Subject: dredging robot for culverts and tanks

Hello,

We clean silt out of culverts, settling tanks and ponds for towns and water boards, and we can't always drain them first. We need a tracked underwater dredging robot, steered from the bank, that loosens the silt and pumps it ashore. We will build about 60 a year for our depots and for sale. It should be a mid-priced machine: cost matters, but so does a day lost to a breakdown.

It works down to 10 m, in sludge of density up to 1.2 with stones in it. Each pass should loosen a strip at least 500 mm wide. Stones over 30 mm must not reach the pump. We want 100 m³/h at 2.5 bar, measured in water, into our 4 inch hose (G4 female thread), which is up to 40 m long. The front edge of the working head must reach down to track level, and rise at least 200 mm with 50 kg of silt in the head.

It should drive at 12 m/min, manage ramps of 15 degrees, and stay put if the supply is cut. Some tanks have soft linings, so keep the mean ground pressure in air below 25 kPa. The operator needs a picture from the machine.

With its shore lines uncoupled, it must pass a door 850 mm wide and 900 mm high and stand on a 2 m trailer bed. Our hoist takes 550 kg.

The shore station exists. It gives 22 kW of oil power at 16 MPa: one line of 65 L/min and a second of up to 45 L/min. It also supplies 48 V at 5 A, RS-485, and jet water at 100 bar through a G1/4 quick coupling.

Our shop is a steel fabricator with its own machining. Its plate comes in inch gauges only, and the foundry we use doesn't pour high-chrome iron.

Regards,
Operations, culvert and tank cleaning

**Design reasoning**

**What the brief comes down to**

Four cases set the sizes: the head full of silt on its lift, a stone that jams the cutter, a belt pulled hard in reverse, and 10 m of sludge (1.2 bar) on every seal and on the lid. The door limits the width.

**Where the pump and the valves go**

1. *The pump dives.* A pump ashore would have to suck. At 10 m under clear water, a hose full of sludge of density 1.2 costs 2 m of head. Forty metres of 100 mm hose at 3.5 m/s costs about 5 m more. That is 7 of the 10 m that air pressure gives, before the height of the bank.

2. *The pump stands on the head.* On the chassis it would need a 100 mm suction hose that flexes through 40 degrees. On the head, the suction path is a short welded box, and only oil hoses bend between head and chassis. The price is that the lift carries the pump.

3. *The valves ride along.* With valves ashore, tracks, lift and cutter would need eight working hoses besides the pump's lines. With a four-station manifold on board, five oil hoses serve everything.

4. *Most of the valve box floods.* Sealed throughout, its 684 x 664 x 295 mm would displace 134 L and float the tail. The floor therefore lies high, and only about 35 L stays dry around valves and electronics. The manifold hangs under a window in that floor: valves in the dry, hose joints in the wet. At depth the 6.35 mm lid sags 1.7 mm onto a bar under its rear half.

**Moving on silt**

5. *Rubber belts.* Two belts, 170 mm wide with 720 mm between wheel centres, give 4.5 kN / 0.245 m² = 18 kPa. Four wheels of that width with 150 mm footprints would give 44 kPa.

6. *Travel drives.* Each side has a planetary motor of 464 mL/rev. At 7.7 L/min it turns 16.6 times a minute, and 0.9 m a turn makes 15 m/min. Rated torque pulls 750 N m / 0.143 m = 5.2 kN a side; a 15 degree ramp asks for at most 1.5 kN in all. Counterbalance valves bring the machine to a stop when the oil is cut, but leakage through the motors would then let it creep down a ramp. Each drive therefore has a parking brake that springs apply and its own drive pressure frees, so it needs no further hose. On 15 degrees, 600 kg with silt in the head pull 1.5 kN: 110 N m a side, but only 3 N m on the motor's shaft, ahead of the gears. The brake is ordered for 10 N m there.

7. *Idler recoil.* Reverse drive loads the idler with twice the belt's pull, 10.5 kN. The spring is caged at 290 N/mm x 36 mm = 10.4 kN, just too little for the idler to stand firm at rated torque. It must be caged 3 mm shorter, at 11.3 kN, and then gives up to 17 mm for a stone. A nut behind the bulkhead sets belt tension; the nut at the spring must follow it to keep that force.

**Loosening silt and keeping stones out**

8. *An auger with two opposite flights* brings silt to the middle, where the intake lies. It is 244 mm across, and its flights span about 570 mm. At 350 N m its edge pushes with 350 / 0.122 = 2.9 kN. A relief valve limits a jam, and the auger can reverse. Two rotary nozzles on a pipe above the hood use the jet water to soften packed silt ahead of it.

9. *A chain drives it.* A motor straight on the auger's end would stand 161 mm outside the side plate and make the machine about 874 mm wide, too much for the door. The motor lies inboard above the auger, and a 16B-1 chain runs in an oil bath only some 55 mm deep outside the plate. The chain pulls 350 / 0.065 = 5.4 kN.

10. *A screen with 24 mm holes* closes the intake. Forty-six holes lie fully over it, with 20,800 mm² against 7,850 mm² at the pump's inlet. The volute's tongue clears the impeller by about 25 mm, so whatever passes the screen passes there too. A liner concentric with the auger and flush with the screen avoids a ledge where stones could wedge.

11. *The pump* has a 200 mm semi-open impeller at 2,200 r/min, driven directly by a 28 mL/rev motor. The foundry can't pour high-chrome iron, so the impeller is cast in 42CrMo4 and hardened. It runs over a replaceable plate of 450 HB wear steel.

**Lifting the head**

12. *Two cylinders, one above each arm.* A single one in the middle would run through the pump. Retracting lifts. At the poorest lever, 146 mm with the head right down, two rated pulls of 9.5 kN give 2.8 kN m. Head, pump and silt come to about 205 kg; even if all of it hung at the auger, 445 mm out, it would need 0.9 kN m. A dual counterbalance valve locks the oil.

**Seals, hoses and leads**

13. Rollers, idlers and auger run in oil behind metal face seals good for 3 bar. The pump has a silicon carbide seal with its own oil chamber, and a separate oil bath for its bearings.

14. Hoses to the head pass near its pivot and lie in bows that take up the movement. Cylinder hoses turn inward through windows in the inner cheeks. One wet-mate connector takes the tether. Four solenoids, three lamps and the camera draw about 5.9 A x 24 V = 142 W, within the 240 W supply.

**How sixty a year are made**

- Frame, box, hood and arms: laser-cut plate in the shop's gauges, bent or rolled, and welded, in the frame with sawn hollow section. Pin holes are reamed in line afterwards, because welding moves them.
- Volute, impeller, oil chamber, bearing housing and idlers: sand castings. They need draft, fillets and stock on machined faces.
- Axles, rollers, collars, pins and cylinder parts: turned, and ground where seats need it.
- Flights: half-turn pressings, two welded into each flight.
- Bought: belts, travel drives, motors, valves, bearings, seals, chain, nozzles, lamps, camera and fittings.

**Order of assembly**

1. Weld and paint frame, box, hood, auger and barrels.
2. Build and fill the wheels, cage the springs, and fit tensioners, rollers, drives and belts.
3. Fit the manifold under the box's floor, bolt on the box, then fit valves and electronics.
4. Put screen, drive housing and auger into the hood, close the left plate, and fit motor and chain.
5. Build the pump on its bearing housing and bolt it to the deck.
6. Pin hood and cylinders, connect and bleed the hoses, and close the lid. Fit lamps, camera and track covers last.

For service, the chain-case cover can be taken off alone, the auger comes out once the left hood plate, its sprocket and its drive bearing are off, and ten screws release the pump from its wear plate.

**Check against the brief**

The model doesn't yet have the counterweight called for below, its camera is still in the old place, and its recoil springs are still caged 3 mm too long.

- Door: met. 770 mm wide over chain case and cover screws; at most 785 mm high at any head angle.
- Trailer: met. 1.57 m rigid with the head level; about 1.79 m with the head raised and the rear lead loop counted.
- Mass: to be weighed. The budget is 400 kg and the sum of the pieces comes nearer to 462 kg, without the counterweight that the ramp calls for.
- Strip: met, 570 mm. The last 55 mm at each end of the hood's mouth is not swept.
- Stones: met, 24 mm holes.
- Flow and pressure: to be tested. The duty is 6.9 kW of water power from 12.7 kW at the shaft, so the pump must reach 55 per cent.
- Head: met. The lip reaches about 20 mm below track level and rises to about 300 mm. The suction box's rear then hangs 110 mm above the floor.
- Connections: met. G4 male outlet, G1/4 quick-coupling plug, 48 V and RS-485 through the tether.
- Speed: met, 15 m/min before leakage. Ground pressure: met, 18 kPa, and 22 kPa with the heaviest counterweight the hoist allows, or 24 with 50 kg of silt as well.
- Ramp: missed with a full head. Pull is ample, 10.5 kN against 1.5, but grip isn't shown: the belts need a friction coefficient of tan 15 = 0.27, to be tested on slime; short of that, the winch rope must help. I estimate that in sludge it tips forward at about 20 degrees with the raised head empty, but well before 15 with 50 kg of silt in it, raised or level, so downhill the head must be empty or rest on the floor. Before release the tail must get a counterweight, to be worked out for 15 degrees downhill in sludge with the full head raised; the hoist leaves 550 - 462 = 88 kg for it if the head is emptied before lifting, and all of that would bring the ground pressure to 22 kPa. If the supply is cut, the parking brakes hold the tracks, with 10 N m against the 3 that the ramp asks for. They make the travel drives dearer and perhaps longer; the drives' hose elbows have 28 mm left beside the tow bar.
- Depth: to be tested. The metal face seals are rated at 3 bar. The lid sees about 200 MPa by estimate at 1 bar, so up to 240 in sludge; a pressure test must confirm it. Lamps, camera and glands are IP68, which names no depth, and must be ordered for 12 m of water.
- Supply: met with a limit. The pump at full pressure takes 17 of the 22 kW, so the other drives can't all pull hard at once.
- Picture: missed in the middle of the view, which pump motor and elbows hide. The camera must move to one side of the lid, outboard of the front lamp there, and look past them; a trial with the head up and down has to find the spot. RS-485 can't carry the video, which needs its own cores in the tether and a screen ashore: to be asked of the buyer.
- Cost: not costed; a priced parts list must come before release.
- Breakdowns: not shown. A trial in gritty silt must give the life of auger, impeller and seals.

**Weak spots that stay open**

- At its stop the recoil spring's wire sees 646 MPa, or 907 on the inside of its coils. It must be 54SiCr6, hardened and preset, with a certificate; plain spring steel won't do.
- At peak reverse torque, 13.3 kN, the idler does give.
- The left belt passes close between two pump lugs. I expect 13 mm of clearance, and play with a hard turn may use 8; the first machine must show it, or the lugs must move.
- The lift pins rely on grease and have no seals; if silt wears them in the trial, their eyes need some.
- The discharge hose leaves upward, so its bend needs headroom in a low culvert. The buyer has to name the lowest one; it may call for an elbow at the outlet.
- The liner still has to prove itself with gravel.

design.py (build123d, millimetres) builds the pieces and their assembly, and ends with product, the parts list, where each made piece names the folder of its shop programs. Its other words: bodies: what moves as one, the first standing still; joins: how the copies of a body hold; joints: a tree, each at 0 in the pose drawn; stops: copies that meet at the end of a range; loops: pins that close a linkage; couples: gears, screws, belts and cables; rolls: how it runs on the floor; springs: their two ends; cables: drawn only; order: each copy with the way it comes from, and how far; show: about six seconds of the product at work; along: threaded on before the wire is fixed; digs: goes into the ground; yearly: how many are made in a year; spec: the ratings, loads, sizes and flows of such a product; drives: what moves each axis; tools: tool points with their payload. Part 1 of 5:

FILE: design.py
"""Tracked underwater dredging robot: x runs rearward, z up, and -y is its left side."""

from functools import cache
from math import asin, atan2, cos, degrees, hypot, pi, radians, sin, sqrt, tan

from build123d import *


def polar(radius, angle):
    return Vector(radius * cos(radians(angle)), radius * sin(radians(angle)))


def bearing_of(step):
    return degrees(atan2(step.Y, step.X))


# Plate gauges. Points with two values lie in the side view (x, z), or in the plan for the box and the pump.
T3, T4, T5, T6, T8, T10, T13, T16, T19 = 3.04, 3.42, 4.76, 6.35, 7.94, 9.53, 12.7, 15.88, 19.05
SIDES = (-1, 1)
ORIGIN = Vector(0, 0)
EDGE_BREAK = 0.3  # on the cut edges that a hand meets
GASKET, GASKET_SET = 2.0, 1.7  # free and clamped
CLEARANCE = {3: 3.4, 4: 4.5, 5: 5.5, 6: 6.6, 8: 9, 10: 11, 12: 13.5, 14: 15.5, 20: 22}
SEAT_FIT, JOURNAL_FIT = 0.02, 0.01  # interference of bearing rings
TORIC_CORD, SEAL_GAP, SEAL_RAMP = 6.5, 2.5, 10  # metal face seals: the rubber rings, the gap between the two pockets, and their ramps' angle
COLLAR_O_RING, LEAD_IN = (3.1, 7, 2.65), 2.5  # the groove in a seal collar's bore: by how much it is larger, start and width; the cone at its land's end
PIPE = {"G1/4": (13.16, 1.337), "G3/8": (16.66, 1.337), "G1/2": (20.96, 1.814), "G3/4": (26.44, 1.814), "G4": (113.03, 2.309)}  # ISO 228: diameter, pitch
PORT_DEPTH = 12
THREADS = {4: (0.7, 3.3), 5: (0.8, 4.2), 6: (1, 5), 8: (1.25, 6.8), 10: (1.5, 8.5), 12: (1.75, 10.2), 14: (2, 12), 13.16: (1.337, 11.8), 16.66: (1.337, 15.08)}  # pitch, tap drill

# Tracks
TRACK_Y, BELT_W = 265, 170
LINK_PITCH, LINKS, SPROCKET_TEETH = 90, 26, 10
WHEELBASE = (LINKS - SPROCKET_TEETH) * LINK_PITCH / 2
TREAD_R, CARCASS_R, LUG_R = 128, 148, 162
HORN_GAP, HORN_W, HORN_H = 28, 14, 18
WINDOW_L, WINDOW_W = 52, 24
IDLER = Vector(48, LUG_R)
SPROCKET = IDLER + Vector(WHEELBASE, 0)
TOOTH_R, TOOTH_ROOT_W, TOOTH_TIP_W = 146, 43, 18
BEAM_GAP, BEAM_TOP, BEAM_BOTTOM, BEAM_START, BEAM_END = 112, 63, -105, 150, 565  # from the idler's axle
INNER_T, OUTER_T, SPROCKET_T = T8, T6, T16  # the inner plate and its rib carry the travel drive
ROLLER_D, ROLLER_W, ROLLER_WAIST_D, ROLLER_TREAD_W, ROLLER_CHAMFER = 100, 92, 56, 14, 2
ROLLERS = [Vector(x, ROLLER_D / 2 - TREAD_R) for x in (195, 355, 515)]
IDLER_HUB_D, IDLER_HUB_W, IDLER_RIM_W, IDLER_WEB = 72, 80, 24, 8
WHEEL_BEARING, IDLER_BEARING = (25, 47, 12), (25, 47, 15)  # 6005 C4 in the rollers, where both rings are pressed; 32005 back to back in the idlers, C0 32 kN against 8 at full recoil
WHEEL_SEAL, WHEEL_BORE, BEARING_SHIM = (38, 51, 20), 41, 0.5  # a metal face seal in oil, for 3 bar; the shims are chosen to set the idler's end play
WHEEL_COLLAR_D, WHEEL_COLLAR_BACK, WHEEL_SLEEVE_D, WHEEL_COLLAR_FIT = 62, 14.5, 31.5, 0.03
AXLE_D, AXLE_LAND, AXLE_JOURNAL, YOKE_SLOT = 30, 24, 19.9, 20  # the bearings pass freely over the collars' lands; the idler's journals lie in slots of its yoke
AXLE_TAP, AXLE_TAP_DEPTH, AXLE_SHIM = 12, 24, 0.5  # the shims are chosen to fill the welded beam
YOKE_W, YOKE_H, YOKE_BACK, YOKE_PAD_L = 110, 50, 146, 70
GUIDE_L, GUIDE_H = 40, 28
GUIDE_WASHER_D, GUIDE_WASHER_T = 37, 3  # ISO 7093; it laps the slot, so that both beam plates hold the idler sideways
RECOIL, SLACK, STRETCH = 20, 35, 10  # the idler gives against its spring, goes further back for a change of belt, and forward for a worn one
SPRING_WIRE, SPRING_D, SPRING_COILS, SPRING_FREE, SPRING_FITTED = 16, 80, 8.5, 244, 208  # preset, and caged on its rod at 11 kN, over twice the rated pull of a belt
BULKHEAD_X, SEAT_T, ROD_L = 464, 8, 390
DRIVE_PILOT, DRIVE_PCD, DRIVE_FLANGE, DRIVE_FLANGE_T, DRIVE_BOLTS = 140, 165, 185, 14, 8
DRIVE_BODY_L, DRIVE_PORTS, DRIVE_DRAIN = 100, (0, 42), -42
COVER, COVER_L, COVER_H, COVER_Y = Vector(453, 126), 938, 222, 354
POST_X, POST_SCREWS, POST_TAP_DEPTH = (-137, 137), (-12, 12), 15
POST_L = COVER_Y - TRACK_Y - BEAM_GAP / 2 - OUTER_T
FRAME_HALF = TRACK_Y - BEAM_GAP / 2 - INNER_T
TUBE_W, TUBE_H, TUBE_WALL, TUBE_X, TUBE_TOP = 80, 60, 3, (300, 560), 220
DRIVE_RIB_R, DRIVE_RIB_W, DRIVE_RIB_T, DRIVE_RIB_BEND = 97, 50, T5, 10  # at full recoil the sprocket toes 0.3 degrees, and rib and plate see 210 MPa
TOW_END, TOW_REACH, TOW_TONGUE = 890, 60, 45  # the eye stands behind belts, box and hoses
PEDESTAL_X, PEDESTAL_L, PEDESTAL_W, RIB_Y, PEDESTAL_BOLTS, PEDESTAL_BOLT_Y = 465, 450, 50, 115, (-195, 195), 26

# Valve box
BOX_X, BOX_L, BOX_W, BOX_R, BOX_BOTTOM, LID_TOP = 546, 684, 664, 66, 349, 644
BOX_FRONT = BOX_X - BOX_L / 2
WALL, REAR_T, SEAM = T5, T4, 6  # the seam lies this far behind the front corners
LID_T, PROP_X, PROP_L = T6, 670, 520  # under 10 m of water the lid rests on a bar over the riser
FLANGE_W, FLANGE_LIP, LID_BOLT_EDGE = 33, 2, 22
FLANGE_TOP = LID_TOP - LID_T - GASKET_SET
WALL_H = FLANGE_TOP - T19 - BOX_BOTTOM
SKIRT, RISER_X, RISER_R = 169, 650, 10  # the floor lies high and steps up behind the valves; all under it floods, so that the box doesn't float the tail
FLOOR_BOTTOM = BOX_BOTTOM + SKIRT
FLOOR_TOP = FLOOR_BOTTOM + WALL
STEP_TOP = FLANGE_TOP - T19
RISER_Z = (FLOOR_BOTTOM + STEP_TOP) / 2
REAR_WINDOW, REAR_WINDOW_Y = (190, 148), 160  # they flood and vent the skirt, and let the tether in
RIB_END, STIFFENER_W = 690, 66
PEDESTAL_H = BOX_BOTTOM - T19 - TUBE_TOP
END_PITCH, SIDE_PITCH, LID_TAP_DEPTH = 63, 61.5, 12.5
LID_BOLTS = [Vector(end * (BOX_L / 2 + FLANGE_LIP - LID_BOLT_EDGE), k * END_PITCH) for end in SIDES for k in range(-4, 5)]
LID_BOLTS += [Vector((k + 0.5) * SIDE_PITCH, side * (BOX_W / 2 + FLANGE_LIP - LID_BOLT_EDGE)) for side in SIDES for k in range(-5, 5)]
PAD_D = 40
PAD_TOP = FLOOR_TOP + T13
FRONT_LAMPS = [LID_BOLTS[1], LID_BOLTS[7]]
REAR_LAMP, LAMP_TILT, LAMP_RISE, LAMP_W, LAMP_BASE_D = Vector(80, 0), 10, 67, 74, 120
LAMP_STRAP = (26, 20)  # width of the bracket at its foot and at its top
CAMERA_X, CAMERA_Z, CAMERA_L, CAMERA_D, CAMERA_FOOT = 445, 732, 228, 64, 36
CAMERA_SCREWS, CAMERA_PADS = (-25, 25), (-80, 80)

# Hood and arms; points from the auger's axis, but the axis itself, the pins and the cheeks in the robot's frame
AUGER, PIVOT, BASE_PIN, ROD_PIN = Vector(-466, 197), Vector(-69, 397), Vector(-37, 568), Vector(-362, 482)
LIFT_RANGE = (-10, 30)
HOOD_W = 700
HOOD_HALF = HOOD_W / 2 - T10
NOSE, ROOF_SLOPE = Vector(-51, 210), -30
CHIN, CHIN_R = Vector(19, -28), 130
TROUGH, PLATE_R, SHELL_R, LIP_ANGLE = Vector(-46, 49), 210, 204, -83
HOOD_BOLTS = [NOSE + polar(along, ROOF_SLOPE) + polar(23, ROOF_SLOPE - 90) for along in (40, 122, 204)] + [TROUGH + polar(186, a) for a in (-12, -39, -66)]
END_FLANGE_W = 29
TAIL_PCD, TAIL_TURN = 74, 61
TAIL_BOLTS = [polar(TAIL_PCD / 2, TAIL_TURN + 90 * k) for k in range(4)]
SCREEN_R, SCREEN_W, SCREEN_ARC = SHELL_R - T5, 630, (7, bearing_of(-TROUGH))  # down to where the trough comes nearest to the auger
LINER_R, RAMP, RAMP_R = SCREEN_R - T5 - TROUGH.length, 65, 9  # concentric with the auger and flush with the screen: no stone finds a wedge or a ledge
SCREEN_HOLE, SCREEN_PITCH, SCREEN_ROWS = 24, 33, [(-2.4 - 8.4 * k, 12 + k % 2) for k in range(4)]
SCREEN_SCREWS = [(a, side * y) for a, y in ((2.5, 228), (-40, 303)) for side in SIDES]  # the lower two lie beyond the flights
ARM_Y, ARM_W, EAR_R, NOTCH, NOTCH_R, ARM_END_R = 229, 58, 22, Vector(149, 191), 63, 29
ARM_T, ARM_ROOT = T6, Vector(150, -5)
ARM_GAP, DOUBLER_R = ARM_W - 2 * ARM_T, 60
CHEEK_GAP, CHEEK_TOP, CHEEK_BOTTOM, LOBE_R, INNER_CHEEK_T = 60.6, 553, 371, 26, T8
WAIST, WAIST_R = Vector(-158, 503), 128
CHEVRON = [(20, 464), (70, 517), (130, 517), (82, 464), (122, 411), (63, 411)]
EYE, EYE_R, EYE_HOLE = Vector(153, 581), 31, 40
PIN_D, PIN_HEX, PIN_HEAD, PIN_THREAD, PIN_THREAD_L, BOSS_D = 20, 27, 12, 14, 23, 48
CHEEK_GRIP = CHEEK_GAP + T13 + INNER_CHEEK_T + T10
PIN_SHANK = PIN_D - 0.08  # leaves room for hard chrome
PIN_FLOAT = 1  # end play between fork and washer, more than the plates of a welded fork scatter
KEEPER_W, KEEPER_L = 6, 16  # a keeper behind each head stops the pin from turning
CHEEK_GREASE, EAR_GREASE, NIPPLE_TAP_DEPTH, GREASE_WAY = 48, ARM_W / 2, 7, 6  # from the head to the grease hole
HOSE_WINDOW, HOSE_WINDOW_SIZE = Vector(90, 474), (150, 92)  # in the inner cheeks
BUSH_D, BUSH_L, PIVOT_BOSS_D = 24, 38, 44
JET, JET_D, JET_WALL, JET_L, JET_ANGLE, INLET_ANGLE = Vector(34, 328), 30, 4, 370, 220, 35
NOZZLE_Y, STAY_Y, SOCKET_L, SOCKET_SEAT = 150, 80, 20, 13

# Auger and its drive
AUGER_D, CORE_D, CORE_WALL, CORE_HALF = 244, 60, 4, 282
FLIGHT_PITCH, FLIGHT_START, FLIGHT_PHASE, FLIGHT_TURN = 252, 33, -129, 179.7
GUARD_D, GUARD_Y, BOSS_FACE, HOUSING_D, TAIL_HOUSING_D = 82, 290, 300, 110, 96  # the seal collars guard the ends of the auger
AUGER_SEAL, AUGER_SEAL_Y = (56, 70, 22), 305  # a metal face seal in oil, for 3 bar
STUB_SPIGOT, STUB_LAND, STUB_COLLAR_FIT, STUB_SLEEVE_D, STUB_SLEEVE_L = (38, 30, 2), 44, 0.04, 51, 7  # the spigot's hollow, length and floor
HOUSING_FOOT = (130, 12, 3)  # across, and how high its cone starts and ends: the boss is bolted on so that a lathe can finish its seats
HOUSING_PILOT, HOUSING_SCREWS, HOUSING_TAP_DEPTH, HOUSING_O_RING = 80, [polar(48, 60 * k) for k in range(6)], 18, (115, 4, 2.3)  # the groove's mean diameter, width and depth
DRIVE_BEARING, DRIVE_BEARING_Y = (35, 72, 23), 320  # 22207, self-aligning
TAIL_BEARING, TAIL_BEARING_Y, TAIL_FLOAT = (25, 52, 18), 317, 1  # 22205, self-aligning; its outer ring slides in the cup
TAIL_JOURNAL = TAIL_BEARING[0] + 2 * JOURNAL_FIT  # m5: the inner ring turns under the load, and its press fit alone holds it
TAIL_SHIM, TAIL_TAP_DEPTH = 1.52, 14  # the shim is chosen to take up the welded hood's error in width, and so sets the seal's gap
TAIL_BACK, TAIL_PLUG_ANGLES = HOOD_HALF - TAIL_SHIM, (-45, 135)  # filler and drain of the tail bearing's oil
CHAIN_PITCH, CHAIN_ROLLER, CHAIN_INSIDE, TOOTH_W, CHAIN_Y = 25.4, 15.88, 17.02, 16, 374.5  # ISO 606 16B-1
MOTOR_TEETH, AUGER_TEETH, CHAIN_LINKS = 13, 16, 34
MOTOR_ANGLE, TAKE_UP = 52, (1, 9)  # the motor's plate slides so far in and out: enough for a chain worn by 2 per cent
MOTOR = polar(246.8, MOTOR_ANGLE)  # leaves the chain 1 slack
MOTOR_PILOT, MOTOR_BOLTS = 82.55, [polar(106.4 / 2, MOTOR_ANGLE + a) for a in (90, 270)]  # SAE A
MOTOR_L, MOTOR_PORT_Y, MOTOR_PORT_ANGLE = 161, 182, 35
MOTOR_GASKET, MOTOR_FLANGE_T = (0.8, 0.74), 18  # free and clamped; of hard fibre, since the motor's torque passes through it
MOTOR_PLATE, PLATE_SCREWS = 132, [Vector(u, v) for u in (-45, 45) for v in (-50, 50)]  # along and across the chain
HUB_WAY, PILOT_DEPTH, PLATE_O_RING = 48, 5.5, (78, 4, 2.3)  # the groove's mean diameter, width and depth
MOTOR_Y = HOOD_HALF - T13 - MOTOR_GASKET[1]
AUGER_SPROCKET_HUB, MOTOR_SPROCKET_HUB = (52, 345, 396), (44, 346, 386)  # diameter, from and to
CASE_R, CASE_DEPTH, RIM_W, RIM_T, RIM_LIP = 12, 39.5, 20, T8, 3
CASE = [Vector(-90, -85), Vector(48, -85), Vector(258, 215), Vector(157, 314), Vector(-90, 37)]
CASE_SCREWS = [a + (b - a) * (k / n) for a, b, n in zip(CASE, CASE[1:] + CASE[:1], (2, 6, 2, 6, 2)) for k in range(n)]
CASE_PLUGS, CASE_SOCKET_L = [(1, 25), (1, 110), (2, 30)], 14  # drain, level and filler of the oil bath of chain, drive bearing and seal: which wall, and how far along it
KEYS = {25: (8, 7, 4, 3.3), 35: (10, 8, 5, 3.3)}  # DIN 6885 by shaft: width, height, depth in shaft and hub
PUMP_KEY_L, DRIVE_KEY_L, MOTOR_KEY_L = 28, 45, 32
DRIVE_KEY_Y, MOTOR_KEY_Y, SET_SCREW_Y = 369, 363, 357

# Lift cylinders, along their axis from the base pin
BORE, BARREL_D, PISTON_ROD_D, STROKE = 40, 55, 25, 116
BARREL_START, BARREL_END, GLAND_HEAD, GLAND_L = 33, 209, 12, 31
PIN_SPAN, CLOSED = (ROD_PIN - BASE_PIN).length, 247.5
CAP_SPIGOT, PISTON_L = 3, 26
CYLINDER_PORTS, PORT_SEAT, PORT_BOSS_L = (45, 168), 25, 16
PORT_HOLE, PORT_SHIFT = 4, 3.7  # each hole lies toward its end of the barrel, clear of the piston's seal
EYE_D, EYE_W, EYE_FLAT = 40, 38, 18
GLAND_THREAD, GLAND_THREAD_L = 44, 15  # M44 x 1.5

# Slurry pump; heights above the floor, plan from its axis
PUMP_X, OUTLET = -40, Vector(-166, 0)
SUCTION_BOTTOM, DECK_TOP, SUCTION_R, INLET_D, INTAKE_LAND = 135, 260, 90, 100, 1
SUCTION_HALF, SUCTION_T, DECK_T = ARM_Y - ARM_W / 2, T4, T8
VOLUTE_GASKET = (1, 0.85)  # free and clamped
VOLUTE_BOTTOM, VOLUTE_ROOF, VOLUTE_TOP, PAD_FACE, VOLUTE_WALL, DRAFT, CAST_R = DECK_TOP + T6 + VOLUTE_GASKET[1], 350, 361, 366, 11, 1.5, 3
SPIRAL, TONGUE_R = [(Vector(4, 0), 131), (OUTLET, 50), (Vector(-75, 0), 141), (Vector(-6, 0), 141)], 6  # the tongue clears the impeller by more than a screen hole
VOLUTE_LUGS = [Vector(*spot) for spot in ((-208, -94), (-90, -162), (47, -154), (99, -125), (152, -39), (146, 57), (76, 135), (-28, 150), (-135, 99), (-246, 25))]  # the left belt runs between the second and the third
BELT_RELIEF, BELT_RELIEF_R = Vector(-55, -190), 30  # the hollow in the deck's edge beside that belt
VOLUTE_LUG_R, LUG_H, OUTLET_PAD, OUTLET_D, OUTLET_BOLT, OUTLET_TAP_DEPTH = 12, 15, 128, 90, 50, 14
NIPPLE_FOOT = PAD_FACE + GASKET_SET + T10
NIPPLE_D, NIPPLE_TOP, NIPPLE_THREAD_L = 114, 437, 24
CHAMBER_D, CHAMBER_FLOOR, CHAMBER_TOP, CHAMBER_PILOT, REGISTER_D, REGISTER_L = 176, 378, 445, 90, 136, 12
STACK_SCREWS, STACK_FLANGE = [polar(79, 90 * k) for k in range(4)], 16
FILLER, FILLER_D, FILLER_TOP, FILLER_WAY, CROSSING_L = polar(105, 225), 34, 410, 386, 63
CHAMBER_VENT, BEARING_OIL = 420, 512  # plugs: the seal's oil stands at the filler's mouth, that of the bearings at its own plug, above all three
COLUMN_D, COLUMN_BORE, MOTOR_FACE, SQUARE, SQUARE_T = 105, 79, 592, 112, 32
PUMP_PILOT, PUMP_MOTOR_SCREWS = 100, [polar(125 / 2, 45 + 90 * k) for k in range(4)]  # ISO 3019-2
MOTOR_BEND, MOTOR_KNEE, MOTOR_PORT_AT, MOTOR_PORT_HALF = 25, 50, 116, 52
THRUST_BEARING, TOP_BEARING, THRUST_Z, TOP_BEARING_Z, HOUSING_NOSE = (30, 62, 16), (30, 55, 13), 408, 476, 397  # 7206 back to back, and NU1006
BEARING_SEAL, BEARING_NUT = (38, 62, 7), (45, 9)  # the nut clamps all inner rings against the collar that the seal runs on
SEAL_LEAD, SPACER_D, HOUSING_RELIEF = 4, 36, 56  # the collar's lead-in; the spacer passes the top bearing's rollers, and its outer ring the relief
FACE_SEAL_D, FACE_SEAL_L, FACE_SEAT_T = 45, 42.5, 7.5  # EN 12756 for a 30 shaft; it stands on the impeller, and the slurry presses its seat home
SEAL_ROOM_D, SEAL_BOSS_TOP = 64, 394
SHAFT_TIP, HUB_BOTTOM, HUB_TOP, SLEEVE_BOTTOM, SHAFT_TOP, SLEEVE_L = 272, 300, 346, 499, 530, 70
IMPELLER_D, VANES, VANE_BOTTOM, SHROUD, SHROUD_T = 200, 4, 268, 332, 10
BAIL_D, BAIL_Z, BAIL_L, BAIL_ANGLE = 10, 566, 100, 228

# Hydraulics and electrics. The manifold hangs under a window in the floor: its valves stand in the dry, and every hose joint lies outside
BLOCK_X, BLOCK_L, BLOCK_W, BLOCK_H, STATIONS = 500, 240, 116, 78, (-75, -25, 25, 75)  # lift, auger, left track, right track
BLOCK_SCREWS = [Vector(x, side * 50) for x in (-110, -50, 0, 50, 110) for side in SIDES] + [Vector(end * 110, 0) for end in SIDES]
BLOCK_TAP_DEPTH, VALVE_WINDOW, ELBOW_ANGLES = 12, (200, 84), (190, 235, 305, 325)
VALVE_SCREWS = [Vector(-15.5, -21.5), Vector(-16.25, 19), Vector(16.25, 19), Vector(15.5, -21.5)]  # ISO 4401-03
VALVE_P, VALVE_AB, VALVE_PORT_D, VALVE_CLAMP, SANDWICH_H = 10.4, 8.75, 7, 42, 40
GALLERY_D, GALLERY_SLANT, GALLERY_DEPTHS, WORK_PORT_DEPTH = 12.5, 10, (40, 62), 24
GALLERIES = [Vector(way * depth * tan(radians(GALLERY_SLANT)), BLOCK_H - depth) for way, depth in zip((1, -1), GALLERY_DEPTHS)]  # pressure, return
TRAY, TRAY_L, TRAY_W, TRAY_H, TRAY_SCREWS = Vector(438, -232), 380, 108, 60, (-178, 178)
BOARD_X, BOARD_L, BOARD_W, BOARD_T, STANDOFF = -85, 150, 90, 1.6, 8
BOARD_OUTPUTS, BOARD_SOCKETS, BOARD_PLUG_Y = [14 * k for k in range(-4, 5)], (52, 5, -25), 35  # along x: nine outputs; supply, bus and leak probe
BOARD_HOLES = [Vector(x, y) for x in (-70, 70) for y in (-40, 40)]
CONVERTER_X, CONVERTER_SCREWS, TERMINAL_X, TERMINAL_SCREWS = 45, (-40, 40), 128, (-38, 38)
TRAY_THREADS = [(CONVERTER_X + x, 0) for x in CONVERTER_SCREWS] + [(TERMINAL_X, y) for y in TERMINAL_SCREWS]
PROBE, PROBE_H = Vector(520, 250), 36
DRAIN_BLOCK, DRAIN_SIZE, DRAIN_SCREWS = Vector(720, 190), (140, 50, 30), [Vector(x, 15) for x in (-32, 32)]
SMALL, LARGE = 20, 30  # threads of the bulkhead unions
FRONT_UNIONS = [(-84, 412), (-42, 412), (0, 408), (ARM_Y, 410)]  # y, z: pump drain, auger, auger drain
LIFT_TEES, TEE_OUT, TEE_ARM = [(0, 490), (0, 450)], 40, 55  # cap ends, rod ends
REAR_UNIONS = [(-30, 560), (40, 435), (-40, 415)]  # drain, valve pressure, valve return
PUMP_UNIONS = [(end, side * y, 410) for end, y in zip(SIDES, (150, 200)) for side in SIDES]  # front or rear, y, z
WALL_BOSSES, WALL_BOSS_D = [(y, 555) for y in (-105, 105, 0)], 34  # glands of the front lamps, relief valve
REAR_GLANDS, TETHER = (-165, -205), -250  # y, on the riser
GLAND_D, TETHER_D = 16, 20
HOSE_ENDS = {"G1/4": (19, 9, 17, 32, 36), "G3/8": (22, 11, 20, 36, 41), "G1/2": (27, 14, 24, 40, 48), "G3/4": (34, 18, 29, 50, 86)}  # hexagon, tube, ferrule and its length, rise of the elbow


def taut(circles, closed=True):
    """Lines and arcs drawn taut, anticlockwise, round circles (centre, radius): radius 0 is a corner, a negative one a hollow."""
    spans, edges = [], []
    for (a, ra), (b, rb) in zip(circles, circles[1:] + circles[:closed]):
        step = Vector(b) - Vector(a)
        heading = bearing_of(step) + degrees(asin(max(-1, min(1, round((ra - rb) / step.length, 10)))))
        start, end = Vector(a) + polar(ra, heading - 90), Vector(b) + polar(rb, heading - 90)
        spans.append((start, end if (end - start).length > 0.001 else start, heading))
    for k, (start, end, _) in enumerate(spans):
        _, before, heading = spans[k - 1]
        if (k or closed) and (start - before).length > 0.001:
            edges.append(Edge.make_tangent_arc(before, polar(1, heading), start))
        if end is not start:
            edges.append(Edge.make_line(start, end))
    return edges


def grown(circles, by):
    return [(centre, radius + by) for centre, radius in circles]


def outline(circles):
    return Face(Wire(taut(circles)))


def strip(line, thickness):
    """The section of a bent sheet about its middle line."""
    right, left = (taut(grown(line, way * thickness / 2), False) for way in (1, -1))
    face = Face(Wire([*right, Edge.make_line(right[-1] @ 1, left[-1] @ 1), *left, Edge.make_line(left[0] @ 0, right[0] @ 0)]))
    return face if face.normal_at().Z > 0 else -face


def channel(width, height, thickness, radius):
    """The middle line of a U that stands on y = 0, by its outside sizes and inside radius."""
    x, r = (width - thickness) / 2, radius + thickness / 2
    return [((-x, height), 0), ((r - x, radius + thickness), r), ((x - r, radius + thickness), r), ((x, height), 0)]


def half_section(*corners):
    """The half section of a turned piece: corners (diameter, z), or (diameter, z, chamfer)."""
    points, spots = [], [Vector(c[0] / 2, 0, c[1]) for c in corners]
    for k, (corner, spot) in enumerate(zip(corners, spots)):
        near = (spots[k - 1], spots[(k + 1) % len(spots)])
        points += [spot + (other - spot).normalized() * corner[2] for other in near] if len(corner) > 2 else [spot]
    return Face(Wire.make_polygon(points))


def groove(face, d, start, width):
    return [(face, start), (d, start), (d, start + width), (face, start + width)]


def aim(point, way, across=None):
    """A place whose z axis points that way."""
    return Location(Plane(origin=point, z_dir=way, x_dir=across))


def drill(places, d, depth, point=True):
    """Blind holes down the -z of each place, with the drill's point."""
    tip = depth + point * d / 2 / tan(radians(59))
    with Locations(*places):
        add(Solid.revolve(half_section((0, 0), (d, 0), (d, -depth), (0, -tip)), 360, Axis.Z), mode=Mode.SUBTRACT)


def tap(places, d, depth):
    """Blind threads down the -z of each place, drilled two pitches deeper."""
    pitch, core = THREADS[d]
    drill(places, core, depth + 2 * pitch)
    drill(places, d, depth, point=False)


def hexagon(across, low, high, both=True):
    """A hexagon with turned chamfers."""
    corner, edge = across * 1.16, across * 0.046
    prism = Solid.extrude(Face(Wire.make_polygon([polar(across / sqrt(3), 60 * k) + Vector(0, 0, low) for k in range(6)])), (0, 0, high - low))
    blank = half_section((0, low), (across - 0.2 if both else corner - 0.01, low), (corner, low + edge), (corner, high - edge), (across - 0.2, high), (0, high))
    return prism & Solid.revolve(blank, 360, Axis.Z)


def plate(face, thickness, holes=(), d=0):
    with BuildPart() as piece:
        with BuildSketch():
            add(face)
            if holes:
                with Locations(*holes):
                    Circle(d / 2, mode=Mode.SUBTRACT)
        extrude(amount=thickness)
    return piece.part


def with_broken_rim(blank):
    """A plate whose outline is chamfered on both faces."""
    with BuildPart() as piece:
        add(blank)
        faces = piece.faces().sort_by(Axis.Z)
        chamfer(faces[0].outer_wire().edges() + faces[-1].outer_wire().edges(), EDGE_BREAK)
    return piece.part


def with_broken_ends(blank, line, thickness, welded=()):
    """A bent sheet, chamfered on both faces at each end of its middle line. Welded: corners that lie in a seam, and stay square."""
    ends = [Vector(line[k][0]) for k in (0, -1)]
    with BuildPart() as piece:
        add(blank)
        edges = [edge for edge in piece.edges().filter_by(Axis.Z) if any(edge.distance_to(end) < thickness for end in ends)]
        chamfer([edge for edge in edges if all(edge.distance_to(corner) > EDGE_BREAK for corner in welded)], EDGE_BREAK)
    return piece.part


def flat_bar(length, width, thickness, holes=(), d=0):
    return plate(Face.make_rect(length, width), thickness, holes, d)


def disc(d, thickness, bore=0):
    return plate(Face(Wire.make_circle(d / 2)), thickness, [ORIGIN] if bore else (), bore)


def turned(*corners):
    with BuildPart() as piece:
        revolve(half_section(*corners), Axis.Z)
    return piece.part


def seal_depth(seal):
    """From the plane of a face seal's lapped faces to the floor of either pocket."""
    return seal[2] / 2 + 1


def seal_pocket(seal, plane=0, way=1):
    """Corners of the pocket for one half of a face seal: its mouth, the end of its ramp, and its floor."""
    mouth, floor = seal[1] + 4, seal_depth(seal)
    end = mouth - 2 * (floor - 2 - SEAL_GAP / 2) * tan(radians(SEAL_RAMP))
    return [(mouth, plane + way * SEAL_GAP / 2), (end, plane + way * (floor - 2)), (end - 4, plane + way * floor)]


def seal_seat(seal, collar_d, face, plane):
    """The pocket behind a recess in that face, into which the other half's collar reaches as a labyrinth."""
    pocket = seal_pocket(seal, plane, 1 if plane > face else -1)
    return [(collar_d + 2, face, 1), (collar_d + 2, pocket[0][1]), *pocket]


def seal_collar(seal, d, back, bore, sleeve_d, sleeve_l):
    """Carries one half of a face seal on a shaft; z = 0 on the lapped faces."""
    larger, start, width = COLLAR_O_RING
    return turned((bore, -sleeve_l, 0.5), (sleeve_d, -sleeve_l, 0.5), (sleeve_d, seal_depth(seal)), *seal_pocket(seal)[::-1], (d, SEAL_GAP / 2, 0.5), (d, back, 1), (bore, back, 0.5),
                  *groove(bore, bore + larger, start, width)[::-1])


def lead_in(d, end):
    """The end of a land, over which an O-ring is pushed."""
    return [(d, end - LEAD_IN), (d - 1.6, end)]


def key_seat(d, z, length):
    """A DIN 6885 seat on the +x side of a shaft."""
    width, _, depth, _ = KEYS[d]
    with BuildSketch(Plane.YZ.offset(d / 2 - depth)) as seat:
        with Locations((0, z)):
            SlotOverall(length, width, rotation=90)
    return seat.sketch


def keyway(d):
    """A DIN 6885 way on the +x side of a hub's bore."""
    width, _, _, depth = KEYS[d]
    return Face(Wire.make_polygon([(0, -width / 2), (d / 2 + depth, -width / 2), (d / 2 + depth, width / 2), (0, width / 2)]))


# ---- Undercarriage ----

BEAM_NOSE = [((BEAM_START - 10, BEAM_TOP - 20), 20), ((-12, 0), 35), ((BEAM_START + 10, BEAM_BOTTOM + 30), 30)]
DRIVE_HOLES = [polar(DRIVE_PCD / 2, 360 / DRIVE_BOLTS * (k + 0.5)) for k in range(DRIVE_BOLTS)]
YOKE_LINE = channel(YOKE_W, YOKE_BACK + T8 + YOKE_H / 2, T8, 12)
PEDESTAL_LINE = channel(PEDESTAL_H, PEDESTAL_W, T5, 6)
IDLER_AXLE_L = YOKE_W - 2 * T8
ROLLER_AXLE_L, IDLER_JOURNAL_L = BEAM_GAP - 2 * AXLE_SHIM, T8 - 0.2
ROLLER_SEAL_Z, IDLER_SEAL_Z = (length / 2 - WHEEL_COLLAR_BACK for length in (ROLLER_AXLE_L, IDLER_AXLE_L))
ROLLER_SEAT, IDLER_SEAT = (plane - seal_depth(WHEEL_SEAL) - bearing[2] for plane, bearing in ((ROLLER_SEAL_Z, WHEEL_BEARING), (IDLER_SEAL_Z, IDLER_BEARING)))
BEAM_TOP_START, BEAM_TOP_END = BEAM_START + 5, BULKHEAD_X + T13  # the idler stays 6 clear of it when run right back
TOW_BAR_L = TOW_END - TUBE_X[1] - TUBE_W / 2
IDLER_CONE = [(IDLER_HUB_D + 6, 18), (IDLER_HUB_D + 22, 7), (IDLER_HUB_D + 30, IDLER_WEB / 2)]
CONE_TOP, CONE_FOOT = (Vector(d / 2, 0, z) for d, z in IDLER_CONE[:2])
ROLLER_FILLER = aim((ROLLER_WAIST_D / 2, 0, 0), (1, 0, 0))  # the fillers' plugs are set in thread sealant
IDLER_FILLER = aim(CONE_TOP + (CONE_FOOT - CONE_TOP) * 0.4, (CONE_FOOT - CONE_TOP).rotate(Axis.Y, -90)) * Pos(0, 0, 2)
IDLER_FILLER_DEPTHS = (16, 32)  # of its thread, and of its way to the room between the bearings


def beam_side(tail, windows):
    """Windows: x, z, length and height; silt is washed out through them"""
    with BuildSketch() as side:
        add(outline(BEAM_NOSE + tail))
        with Locations(((SLACK - STRETCH) / 2, 0)):
            RectangleRounded(SLACK + STRETCH + GUIDE_L + 4, GUIDE_H + 0.5, 2, mode=Mode.SUBTRACT)
        with Locations(*ROLLERS):
            Circle(CLEARANCE[AXLE_TAP] / 2, mode=Mode.SUBTRACT)
        for x, z, length, height in [(420, -25, 76, 106), *windows]:
            with Locations((x, z)):
                RectangleRounded(length, height, 20, mode=Mode.SUBTRACT)
    return side.sketch


def make_outer_beam_plate():  # a window and the cut corner are the spanner's way to the tension nuts
    tail = [((BEAM_END - 15, BEAM_BOTTOM + 15), 15), ((BEAM_END - 5, -8), 5), ((BEAM_TOP_END + 24, 17), -20), ((BEAM_TOP_END + 4, BEAM_TOP), 0)]
    return plate(beam_side(tail, [(190, 0, 130, 70), (322, -5, 70, 70)]), OUTER_T)


def inner_beam_plate_blank():
    ring = -BEAM_BOTTOM
    with BuildPart() as piece:
        with BuildSketch():
            add(beam_side([((WHEELBASE, 0), ring), ((BULKHEAD_X, BEAM_TOP + 40), -40)], [(140, -8, 100, 64), (275, -56, 100, 48), (592, 18, 44, 60), (570, -66, 56, 42)]))
            with Locations((WHEELBASE, 0)):
                Circle(DRIVE_PILOT / 2 + 0.2, mode=Mode.SUBTRACT)
                with Locations(*DRIVE_HOLES):
                    Circle(CLEARANCE[10] / 2, mode=Mode.SUBTRACT)
        extrude(amount=INNER_T)
    return piece.part


def make_inner_beam_plate():  # outline, guide slot and windows have their edges broken
    with BuildPart() as piece:
        add(inner_beam_plate_blank())
        chamfer([edge for face in piece.faces().filter_by(Plane.XY) for wire in face.wires() if len(wire.edges()) > 1 for edge in wire.edges()], EDGE_BREAK)
    return piece.part


def drive_rib_line():
    """From under the rear cross tube, round the travel motor, and back on top of the tube."""
    front, rear = (TUBE_X[1] - IDLER.X + way * (TUBE_W / 2 - 2 * TUBE_WALL) for way in SIDES)
    top, bend = TUBE_TOP - IDLER.Y + DRIVE_RIB_T / 2, DRIVE_RIB_BEND + DRIVE_RIB_T / 2
    bottom = top - TUBE_H - DRIVE_RIB_T
    return [((front, bottom), 0), ((rear, bottom - bend), -bend), ((WHEELBASE, 0), DRIVE_RIB_R), ((rear, top + bend), -bend), ((front, top), 0)]


def drive_rib_blank():  # stands on the inner beam plate, and leads the moment of the belt's pull from the travel drive into the tube
    with BuildPart() as piece:
        extrude(strip(drive_rib_line(), DRIVE_RIB_T), DRIVE_RIB_W / 2, both=True)
    return piece.part


def make_drive_rib():
    return with_broken_rim(drive_rib_blank())


def make_beam_top():
    return flat_bar(BEAM_TOP_END - BEAM_TOP_START, BEAM_GAP, T3)


def make_spring_bulkhead():
    below = SPRING_D / 2
    return plate(Pos(0, (BEAM_TOP - T3 - below) / 2) * Face.make_rect(BEAM_GAP, BEAM_TOP - T3 + below), T13, [ORIGIN], CLEARANCE[20])


def make_cover_post():
    with BuildPart() as piece:
        Box(20, 50, POST_L, align=(Align.CENTER, Align.CENTER, Align.MIN))
        tap([Pos(0, y, POST_L) for y in POST_SCREWS], 8, POST_TAP_DEPTH)
    return piece.part


def make_cross_tube():
    with BuildPart() as piece:
        with BuildSketch():
            RectangleRounded(TUBE_W, TUBE_H, 2 * TUBE_WALL)
            RectangleRounded(TUBE_W - 2 * TUBE_WALL, TUBE_H - 2 * TUBE_WALL, TUBE_WALL, mode=Mode.SUBTRACT)
        extrude(amount=FRAME_HALF, both=True)
        with Locations(aim((0, -TUBE_H / 2, 0), (0, -1, 0))):  # vent and drain
            Hole(4, TUBE_WALL + 1)
    return piece.part


def make_pedestal():
    with BuildPart() as piece:
        extrude(strip(PEDESTAL_LINE, T5), PEDESTAL_L / 2, both=True)
        with Locations(*[aim((PEDESTAL_H / 2, PEDESTAL_BOLT_Y, z), (1, 0, 0)) for z in PEDESTAL_BOLTS]):
            Hole(CLEARANCE[12] / 2, T5 + 1)
        with BuildSketch(Plane.XZ):
            with GridLocations(0, 130, 1, 3):
                SlotOverall(104, 54, rotation=90)
        extrude(amount=-T5, mode=Mode.SUBTRACT)
    return piece.part


def make_tow_bar():
    with BuildPart() as piece:
        with BuildSketch():
            RectangleRounded(TUBE_H, TUBE_H, 2 * TUBE_WALL)
            RectangleRounded(TUBE_H - 2 * TUBE_WALL, TUBE_H - 2 * TUBE_WALL, TUBE_WALL, mode=Mode.SUBTRACT)
        extrude(amount=TOW_BAR_L)
    return piece.part


def make_tow_eye():  # takes the winch rope, and the cable grip that keeps the pull of tether and hoses off their plugs
    half = TUBE_H / 2 - TUBE_WALL
    return plate(outline([((0, half), 0), ((-TOW_TONGUE, half), 0), ((-TOW_TONGUE, -half), 0), ((0, -half), 0), ((TOW_REACH, 0), 30)]), T13, [(TOW_REACH, 0)], 30)


def track_cover_blank():
    ends = [((end * (COVER_L - COVER_H) / 2, 0), COVER_H / 2) for end in SIDES]
    return plate(outline(ends), T3, [(x, y) for x in POST_X for y in POST_SCREWS], CLEARANCE[8])


def make_track_cover():
    return with_broken_rim(track_cover_blank())


def make_track_sprocket():
    step, corners = 360 / SPROCKET_TEETH, []
    root, tip = degrees(asin(TOOTH_ROOT_W / 2 / TREAD_R)), degrees(asin(TOOTH_TIP_W / 2 / TOOTH_R))
    for k in range(SPROCKET_TEETH):
        a = k * step
        corners += [(polar(TREAD_R + 8, a - root - 2), -8), (polar(TOOTH_R - 4, a - tip + 1), 4), (polar(TOOTH_R - 4, a + tip - 1), 4), (polar(TREAD_R + 8, a + root + 2), -8), (ORIGIN, TREAD_R)]
    with BuildPart() as piece:
        with BuildSketch():
            add(outline(corners))
            Circle(DRIVE_PILOT / 2 + 0.2, mode=Mode.SUBTRACT)
            with Locations(*DRIVE_HOLES):
                Circle(CLEARANCE[10] / 2, mode=Mode.SUBTRACT)
            with PolarLocations(TREAD_R - 21, SPROCKET_TEETH):
                SlotOverall(40, 24, rotation=90, mode=Mode.SUBTRACT)
        extrude(amount=SPROCKET_T)
    return piece.part


def wheel_bore(width, plane, shoulder):
    """Corners of the bore of a roller or idler, from the top down: at each end a face seal's pocket and a bearing's seat."""
    seat = WHEEL_BEARING[1] - SEAT_FIT
    side = [*seal_seat(WHEEL_SEAL, WHEEL_COLLAR_D, width / 2, plane), (seat, plane - seal_depth(WHEEL_SEAL), 0.5), (seat, shoulder), (WHEEL_BORE, shoulder)]
    return side + [(d, -z, *c) for d, z, *c in side[::-1]]


def make_roller():  # the recoil spring dips between its treads
    half, inner = ROLLER_W / 2, ROLLER_W / 2 - ROLLER_TREAD_W
    side = [(ROLLER_D, half, ROLLER_CHAMFER), (ROLLER_D, inner, ROLLER_CHAMFER), (ROLLER_WAIST_D, inner, 3)]
    with BuildPart() as piece:
        revolve(half_section(*[(d, -z, *c) for d, z, *c in side], *side[::-1], *wheel_bore(ROLLER_W, ROLLER_SEAL_Z, ROLLER_SEAT)), Axis.Z)
        drill([ROLLER_FILLER], 6, 12)
    return piece.part


IDLER_SIDE = [(IDLER_HUB_D, IDLER_HUB_W / 2, 1), (IDLER_HUB_D, CONE_TOP.Z), *IDLER_CONE,
              (2 * TREAD_R - 38, IDLER_WEB / 2), (2 * TREAD_R - 20, IDLER_RIM_W / 2), (2 * TREAD_R, IDLER_RIM_W / 2)]


def idler_windows():
    """Cast in the web, with draft from its middle."""
    with BuildPart() as windows:
        with BuildSketch():
            with PolarLocations(79, 6, 30):
                Circle(27)
        extrude(amount=IDLER_WEB, both=True, taper=-2)
    return windows.part


def make_idler():
    with BuildPart() as piece:
        revolve(half_section(*[(d, -z, *c) for d, z, *c in IDLER_SIDE], *IDLER_SIDE[::-1], *wheel_bore(IDLER_HUB_W, IDLER_SEAL_Z, IDLER_SEAT)), Axis.Z)
        add(idler_windows(), mode=Mode.SUBTRACT)
        tap([IDLER_FILLER], 6, IDLER_FILLER_DEPTHS[0])
        drill([IDLER_FILLER], THREADS[6][1], IDLER_FILLER_DEPTHS[1])
    return piece.part


def axle_rounds(length, shoulder):
    """The bearing's seat and the collar's land on the upper half of an axle, with a cone between them: diameter, from and to."""
    step = length / 2 - WHEEL_COLLAR_BACK - seal_depth(WHEEL_SEAL)
    return [(WHEEL_BEARING[0] + JOURNAL_FIT, shoulder, step - 1), (AXLE_LAND + WHEEL_COLLAR_FIT, step, length / 2 - LEAD_IN)]


def axle(length, shoulder, journal=0):
    (seat, _, seat_end), (land, step, _) = axle_rounds(length, shoulder)
    half = length / 2
    end = [(AXLE_JOURNAL, half), (AXLE_JOURNAL, half + journal, 1)] if journal else []
    side = [(AXLE_D, shoulder), (seat, shoulder), (seat, seat_end), (land, step), *lead_in(land, half), *end, (0, half + journal)]
    with BuildPart() as piece:
        revolve(half_section(*[(across, -z, *c) for across, z, *c in side[::-1]], *side), Axis.Z)
        tap([aim((0, 0, way * (half + journal)), (0, 0, way)) for way in SIDES], AXLE_TAP, AXLE_TAP_DEPTH)
    return piece.part


def make_roller_axle():
    return axle(ROLLER_AXLE_L, ROLLER_SEAT)


def make_idler_axle():  # 200 MPa at full recoil
    return axle(IDLER_AXLE_L, IDLER_SEAT - BEARING_SHIM, IDLER_JOURNAL_L)


def make_wheel_collar():  # pressed on the axle until its sleeve holds the bearing's inner ring
    return seal_collar(WHEEL_SEAL, WHEEL_COLLAR_D, WHEEL_COLLAR_BACK, AXLE_LAND, WHEEL_SLEEVE_D, seal_depth(WHEEL_SEAL))


def make_idler_yoke():  # the belt presses the axle's journals into the slots
    with BuildPart() as piece:
        extrude(strip(YOKE_LINE, T8), YOKE_H / 2, both=True)
        with BuildSketch(Plane.YZ):
            with Locations((YOKE_BACK + T8 + YOKE_H / 2, 0)):
                SlotCenterToCenter(YOKE_H, YOKE_SLOT)
        extrude(amount=YOKE_W, both=True, mode=Mode.SUBTRACT)
        with Locations(aim((0, 0, 0), (0, -1, 0))):
            Hole(CLEARANCE[20] / 2, T8 + 1)
    return piece.part


def make_yoke_pad():  # spreads the spring's force to the yoke's bends
    return flat_bar(YOKE_PAD_L, YOKE_H, T16, [ORIGIN], CLEARANCE[20])


def make_guide_block():  # carries the idler in the slot of a beam plate
    return flat_bar(GUIDE_L, GUIDE_H, T10, [ORIGIN], CLEARANCE[AXLE_TAP])

def make_spring_seat():  # the two seats meet before the spring's coils do
    guide, end = SPRING_D - 2 * SPRING_WIRE - 3, SEAT_T + (SPRING_FITTED - RECOIL) / 2
    return turned((21, 0), (SPRING_D - 10, 0, 1), (SPRING_D - 10, SEAT_T), (guide, SEAT_T), (guide, SEAT_T + 12), (28, SEAT_T + 18), (28, end, 0.5), (21, end))


def make_recoil_spring():
    return disc(SPRING_D, SPRING_FITTED, SPRING_D - 2 * SPRING_WIRE)


def on_belt(links):
    """A place on the belt, so many links from the top of the idler: z points outward from the wheels' centres, x the way the belt runs when driving forward."""
    wrap, run = SPROCKET_TEETH / 2, (LINKS - SPROCKET_TEETH) / 2
    rear, along = divmod(links, wrap + run)
    angle = 90 + 180 * rear + 180 * min(along / wrap, 1)
    straight = max(along - wrap, 0) * LINK_PITCH
    return aim((WHEELBASE - straight if rear else straight, 0, 0), polar(1, angle), polar(1, angle + 90))


def make_rubber_track():
    with BuildPart() as link:
        for side in SIDES:
            with BuildSketch(Plane.XY.offset(CARCASS_R - 6)):
                Polygon(*[(x, side * y) for x, y in [(-17, 9), (38, 9), (38, 38), (17, 42), (17, 84), (-17, 84)][::side]], align=None)
            extrude(amount=LUG_R - CARCASS_R + 6, taper=14)
            with BuildSketch(Plane.XZ.offset(side * (HORN_GAP + HORN_W) / 2)):  # guide horns
                Polygon((-19, TREAD_R + 2), (-8, TREAD_R - HORN_H), (8, TREAD_R - HORN_H), (19, TREAD_R + 2), align=None)
            extrude(amount=HORN_W / 2, both=True)
    with BuildPart() as piece:
        with BuildSketch():
            with Locations((WHEELBASE / 2, 0)):
                SlotCenterToCenter(WHEELBASE, 2 * CARCASS_R)
                SlotCenterToCenter(WHEELBASE, 2 * TREAD_R, mode=Mode.SUBTRACT)
        extrude(amount=BELT_W / 2, both=True)
        with Locations(*[on_belt(k) for k in range(LINKS)]):
            add(link.part)
        with Locations(*[on_belt(k + 0.5) * Pos(0, 0, TREAD_R + 6) for k in range(LINKS)]):  # pockets for the sprocket's teeth
            Box(WINDOW_L, WINDOW_W, 26, mode=Mode.SUBTRACT)
    return piece.part


HUB_FACE = (BEAM_GAP - SPROCKET_T) / 2


def make_travel_motor():
    with BuildPart() as piece:
        revolve(half_section((0, -DRIVE_BODY_L), (124, -DRIVE_BODY_L, 6), (124, -INNER_T), (DRIVE_PILOT - 0.1, -INNER_T, 1), (DRIVE_PILOT - 0.1, 0), (DRIVE_FLANGE, 0), (DRIVE_FLANGE, DRIVE_FLANGE_T),
                             (150, DRIVE_FLANGE_T), (150, HUB_FACE - DRIVE_FLANGE_T - 0.2), (80, HUB_FACE - DRIVE_FLANGE_T - 0.2), (80, 105), (0, 105)), Axis.Z)
        with Locations(*DRIVE_HOLES):
            Hole(5)
        drill([aim((x, 0, -DRIVE_BODY_L), (0, 0, -1)) for x in DRIVE_PORTS], PIPE["G3/8"][0], PORT_DEPTH + 3)
        drill([aim((DRIVE_DRAIN, 0, -DRIVE_BODY_L), (0, 0, -1))], PIPE["G1/4"][0], PORT_DEPTH + 3)
    return piece.part


def make_travel_hub():
    back = HUB_FACE - DRIVE_FLANGE_T
    with BuildPart() as piece:
        revolve(half_section((80.1, back), (DRIVE_FLANGE, back), (DRIVE_FLANGE, HUB_FACE), (DRIVE_PILOT - 0.1, HUB_FACE), (DRIVE_PILOT - 0.1, 120, 5), (0, 120), (0, 105.2), (80.1, 105.2)), Axis.Z)
        with Locations(*DRIVE_HOLES):
            Hole(5)
    return piece.part


# ---- Valve box ----

BOX_CORNERS = [(Vector(x * (BOX_L / 2 - BOX_R), y * (BOX_W / 2 - BOX_R)), BOX_R) for x, y in ((-1, 1), (-1, -1), (1, -1), (1, 1))]
SEAM_X = BOX_R + SEAM - BOX_L / 2
FRONT_WALL_LINE = [((SEAM_X, (BOX_W - WALL) / 2), 0), *grown(BOX_CORNERS[:2], -WALL / 2), ((SEAM_X, (WALL - BOX_W) / 2), 0)]
REAR_WALL_LINE = [((SEAM_X, (REAR_T - BOX_W) / 2), 0), *grown(BOX_CORNERS[2:], -REAR_T / 2), ((SEAM_X, (BOX_W - REAR_T) / 2), 0)]
STEP_H, STEP_R = STEP_TOP - FLOOR_BOTTOM, RISER_R + WALL / 2
FLOOR_LINE = [((WALL - BOX_L / 2, WALL / 2), 0), ((RISER_X - BOX_X - STEP_R, WALL + RISER_R), STEP_R), ((RISER_X - BOX_X + STEP_R, STEP_H - WALL - RISER_R), -STEP_R),
              ((BOX_L / 2 - REAR_T, STEP_H - WALL / 2), 0)]
LAMP_BRACKET_LINE = channel(LAMP_W + 2 * T5, LAMP_RISE + LAMP_STRAP[1] / 2, T5, 6)
CAMERA_RISE = CAMERA_Z - CAMERA_FOOT - LID_TOP - T13
HAT_R = 4 + T3 / 2
CAMERA_BRACKET_LINE = [((100, T3 / 2), 0), ((56, T3 + 4), -HAT_R), ((56 - 2 * HAT_R, CAMERA_RISE - T3 - 4), HAT_R),
                       ((2 * HAT_R - 56, CAMERA_RISE - T3 - 4), HAT_R), ((-56, T3 + 4), -HAT_R), ((-100, T3 / 2), 0)]
TRAY_LINE = [((-TRAY_W / 2, T3 / 2), 0), ((TRAY_W / 2, T3 + 4), HAT_R), ((TRAY_W / 2 + HAT_R, TRAY_H), 0)]


def box_wall(line, thickness, end, holes):
    with BuildPart() as piece:
        extrude(strip(line, thickness), WALL_H)
        for d, spots in holes:
            with Locations(*[aim((end * BOX_L / 2, y, z - BOX_BOTTOM), (end, 0, 0)) for y, z in spots]):
                Hole(d / 2 + 0.25, thickness + 1)
    return piece.part


def make_front_wall():
    return box_wall(FRONT_WALL_LINE, WALL, -1, [(SMALL, FRONT_UNIONS + LIFT_TEES), (LARGE, [spot[1:] for spot in PUMP_UNIONS[:2]]), (GLAND_D, WALL_BOSSES)])


def rear_wall_blank():
    with BuildPart() as piece:
        add(box_wall(REAR_WALL_LINE, REAR_T, 1, [(SMALL, REAR_UNIONS), (LARGE, [spot[1:] for spot in PUMP_UNIONS[2:]])]))
        with BuildSketch(Plane.YZ.offset(BOX_L / 2)):
            with Locations(*[(side * REAR_WINDOW_Y, WALL_H - WALL - 6 - REAR_WINDOW[1] / 2) for side in SIDES]):
                RectangleRounded(*REAR_WINDOW, 20)
        extrude(amount=-REAR_T, mode=Mode.SUBTRACT)
    return piece.part


def make_rear_wall():  # its top and its ends lie in welds
    with BuildPart() as piece:
        add(rear_wall_blank())
        foot = [edge for edge in piece.edges().group_by(Axis.Z)[0] if edge.length > 2 * REAR_T]
        windows = [edge for face in piece.faces().filter_by(Axis.X) for wire in face.inner_wires() if len(wire.edges()) > 1 for edge in wire.edges()]
        chamfer(foot + windows, EDGE_BREAK)
    return piece.part


def box_inside():
    with BuildSketch() as inside:
        add(outline(grown(BOX_CORNERS, -REAR_T)))
        with Locations((SEAM_X - BOX_L / 2, 0)):
            Rectangle(BOX_L, BOX_W, mode=Mode.SUBTRACT)
        add(outline(grown(BOX_CORNERS, -WALL)))
    return inside.sketch


def valve_window():
    """What is cut out for the manifold, about its middle."""
    with BuildSketch() as window:
        RectangleRounded(*VALVE_WINDOW, 5)
        with Locations(*BLOCK_SCREWS):
            Circle(CLEARANCE[6] / 2)
    return window.sketch


def make_box_floor():  # drawn in side view; its front edge backs the top of the cheeks
    with BuildPart() as piece:
        extrude(strip(FLOOR_LINE, WALL), BOX_W / 2, both=True)
        extrude(Plane.XZ * box_inside(), STEP_H + 1, both=True, mode=Mode.INTERSECT)
        extrude(Plane.XZ * Pos(BLOCK_X - BOX_X, 0) * valve_window(), WALL + 1, both=True, mode=Mode.SUBTRACT)
        for d, spots in ((GLAND_D, REAR_GLANDS), (TETHER_D, [TETHER])):
            with Locations(*[aim((RISER_X - BOX_X + WALL / 2, STEP_H / 2, -y), (1, 0, 0)) for y in spots]):
                Hole(d / 2 + 0.25, WALL + 1)
    return piece.part


def make_floor_rib():  # from the front wall to the riser, against the water's pressure; x as on the robot
    front, riser = BOX_FRONT + WALL, RISER_X + WALL / 2
    with BuildPart() as piece:
        with BuildSketch():
            add(outline([((front, 0), 0), ((RIB_END, 0), 0), ((riser + 20, SKIRT + 50), 0), ((riser, SKIRT + 50), 0), ((RISER_X - STEP_R, SKIRT + WALL + RISER_R), -WALL - RISER_R), ((front, SKIRT), 0)]))
            with Locations((PEDESTAL_X, SKIRT / 2)), GridLocations(165, 0, 2, 1):
                RectangleRounded(140, 105, 30, mode=Mode.SUBTRACT)
        extrude(amount=T5)
    return piece.part


def make_wall_stiffener():  # backs the bottom of two cheeks, from the rib to the side wall
    with BuildPart() as piece:
        with BuildSketch():
            with Locations((WALL - BOX_L / 2, RIB_Y + T5 / 2)):
                Rectangle(STIFFENER_W, BOX_W, align=Align.MIN)
            add(box_inside(), mode=Mode.INTERSECT)
        extrude(amount=T5)
    return piece.part


def make_wall_boss():
    return disc(WALL_BOSS_D, T16, GLAND_D)


def make_lid_prop():
    return flat_bar(T19, PROP_L, T6)


def make_manifold_gasket():
    return plate(Face.make_rect(BLOCK_L, BLOCK_W) - valve_window(), GASKET)


def make_foot_pad():
    return flat_bar(60, 36, T19, [ORIGIN], 12)


def lid_ring():
    return outline(grown(BOX_CORNERS, FLANGE_LIP)) - outline(grown(BOX_CORNERS, FLANGE_LIP - FLANGE_W))


def lid_flange_blank():
    with BuildPart() as piece:
        extrude(lid_ring(), T19)
        tap([Pos(spot.X, spot.Y, T19) for spot in LID_BOLTS], 8, LID_TAP_DEPTH)
    return piece.part


def make_lid_flange():
    return with_broken_rim(lid_flange_blank())


def make_lid_gasket():
    return plate(lid_ring(), GASKET, LID_BOLTS, CLEARANCE[8])


def lid_blank():
    return plate(outline(grown(BOX_CORNERS, FLANGE_LIP)), LID_T, LID_BOLTS, CLEARANCE[8])


def make_lid():
    return with_broken_rim(lid_blank())


def make_weld_pad():  # gives a blind thread on a sealed wall
    return disc(PAD_D, T13, 8)


def cheek(top):
    """A cheek's outline from the hood's pivot; top: its upper edge from the box forward."""
    corners = [(Vector(BOX_FRONT, CHEEK_BOTTOM), 0), *top, (Vector(4, CHEEK_TOP + 9), -9), (BASE_PIN, LOBE_R), (PIVOT, LOBE_R)]
    with BuildSketch() as bite:
        with Locations(WAIST - PIVOT):
            Circle(WAIST_R)
        with Locations(ORIGIN, BASE_PIN - PIVOT):
            Circle(LOBE_R, mode=Mode.SUBTRACT)
    return outline([(centre - PIVOT, radius) for centre, radius in corners]) - bite.sketch


def make_outer_cheek():
    with BuildPart() as piece:
        with BuildSketch():
            add(cheek([(Vector(BOX_FRONT, CHEEK_TOP + 7), 0), (Vector(196, CHEEK_TOP + 19), -12), (EYE, EYE_R), (Vector(110, CHEEK_TOP + 10), -10)]))
            with Locations(-PIVOT):
                Polygon(*CHEVRON[::-1], align=None, mode=Mode.SUBTRACT)
                with Locations(EYE):
                    Circle(EYE_HOLE / 2, mode=Mode.SUBTRACT)
                with Locations(PIVOT, BASE_PIN):
                    Circle(PIN_D / 2, mode=Mode.SUBTRACT)
        extrude(amount=T13)
    return piece.part


def make_inner_cheek():
    with BuildPart() as piece:
        with BuildSketch():
            add(cheek([(Vector(BOX_FRONT, CHEEK_TOP), 0)]))
            with Locations(ORIGIN, BASE_PIN - PIVOT):
                Circle(PIN_D / 2, mode=Mode.SUBTRACT)
            with Locations(HOSE_WINDOW - PIVOT):  # the cylinder's hoses turn inward here, and have their slack in that bend
                RectangleRounded(*HOSE_WINDOW_SIZE, 20, mode=Mode.SUBTRACT)
        extrude(amount=INNER_CHEEK_T)
    return piece.part


def make_cheek_cap():
    return flat_bar(BOX_FRONT - 10, CHEEK_GAP, T3)


def make_pin_boss():
    return disc(BOSS_D, T10, PIN_D)


def make_pin_keeper():
    return flat_bar(KEEPER_W, KEEPER_L, T5)


def pin(grip, grease):  # the nut is drawn against its shoulder, so that it can't close the fork
    shank, d = -grip - PIN_FLOAT, PIN_SHANK
    tip = aim((0, 0, shank - PIN_THREAD_L), (0, 0, -1))
    with BuildPart() as piece:
        revolve(half_section((0, 0), (d, 0), (d, shank, 0.3), (PIN_THREAD - 3, shank), (PIN_THREAD - 3, shank - 4), (PIN_THREAD, shank - 4),
                             (PIN_THREAD, shank - PIN_THREAD_L, 1.5), (0, shank - PIN_THREAD_L)), Axis.Z)
        add(hexagon(PIN_HEX, 0, PIN_HEAD, both=False))
        drill([tip], 8, NIPPLE_TAP_DEPTH, point=False)  # M8 x 1
        drill([tip], 7, NIPPLE_TAP_DEPTH + 2)
        drill([tip], GREASE_WAY, PIN_THREAD_L - shank - grease + 2)
        drill([aim((0, d / 2, -grease), (0, 1, 0))], 3, d / 2)
    return piece.part


def make_cheek_pin():
    return pin(CHEEK_GRIP, CHEEK_GREASE)


def make_ear_pin():
    return pin(ARM_W, EAR_GREASE)


BUSH_GROOVE = (PIN_D + 1.2, -7, 14)  # for grease
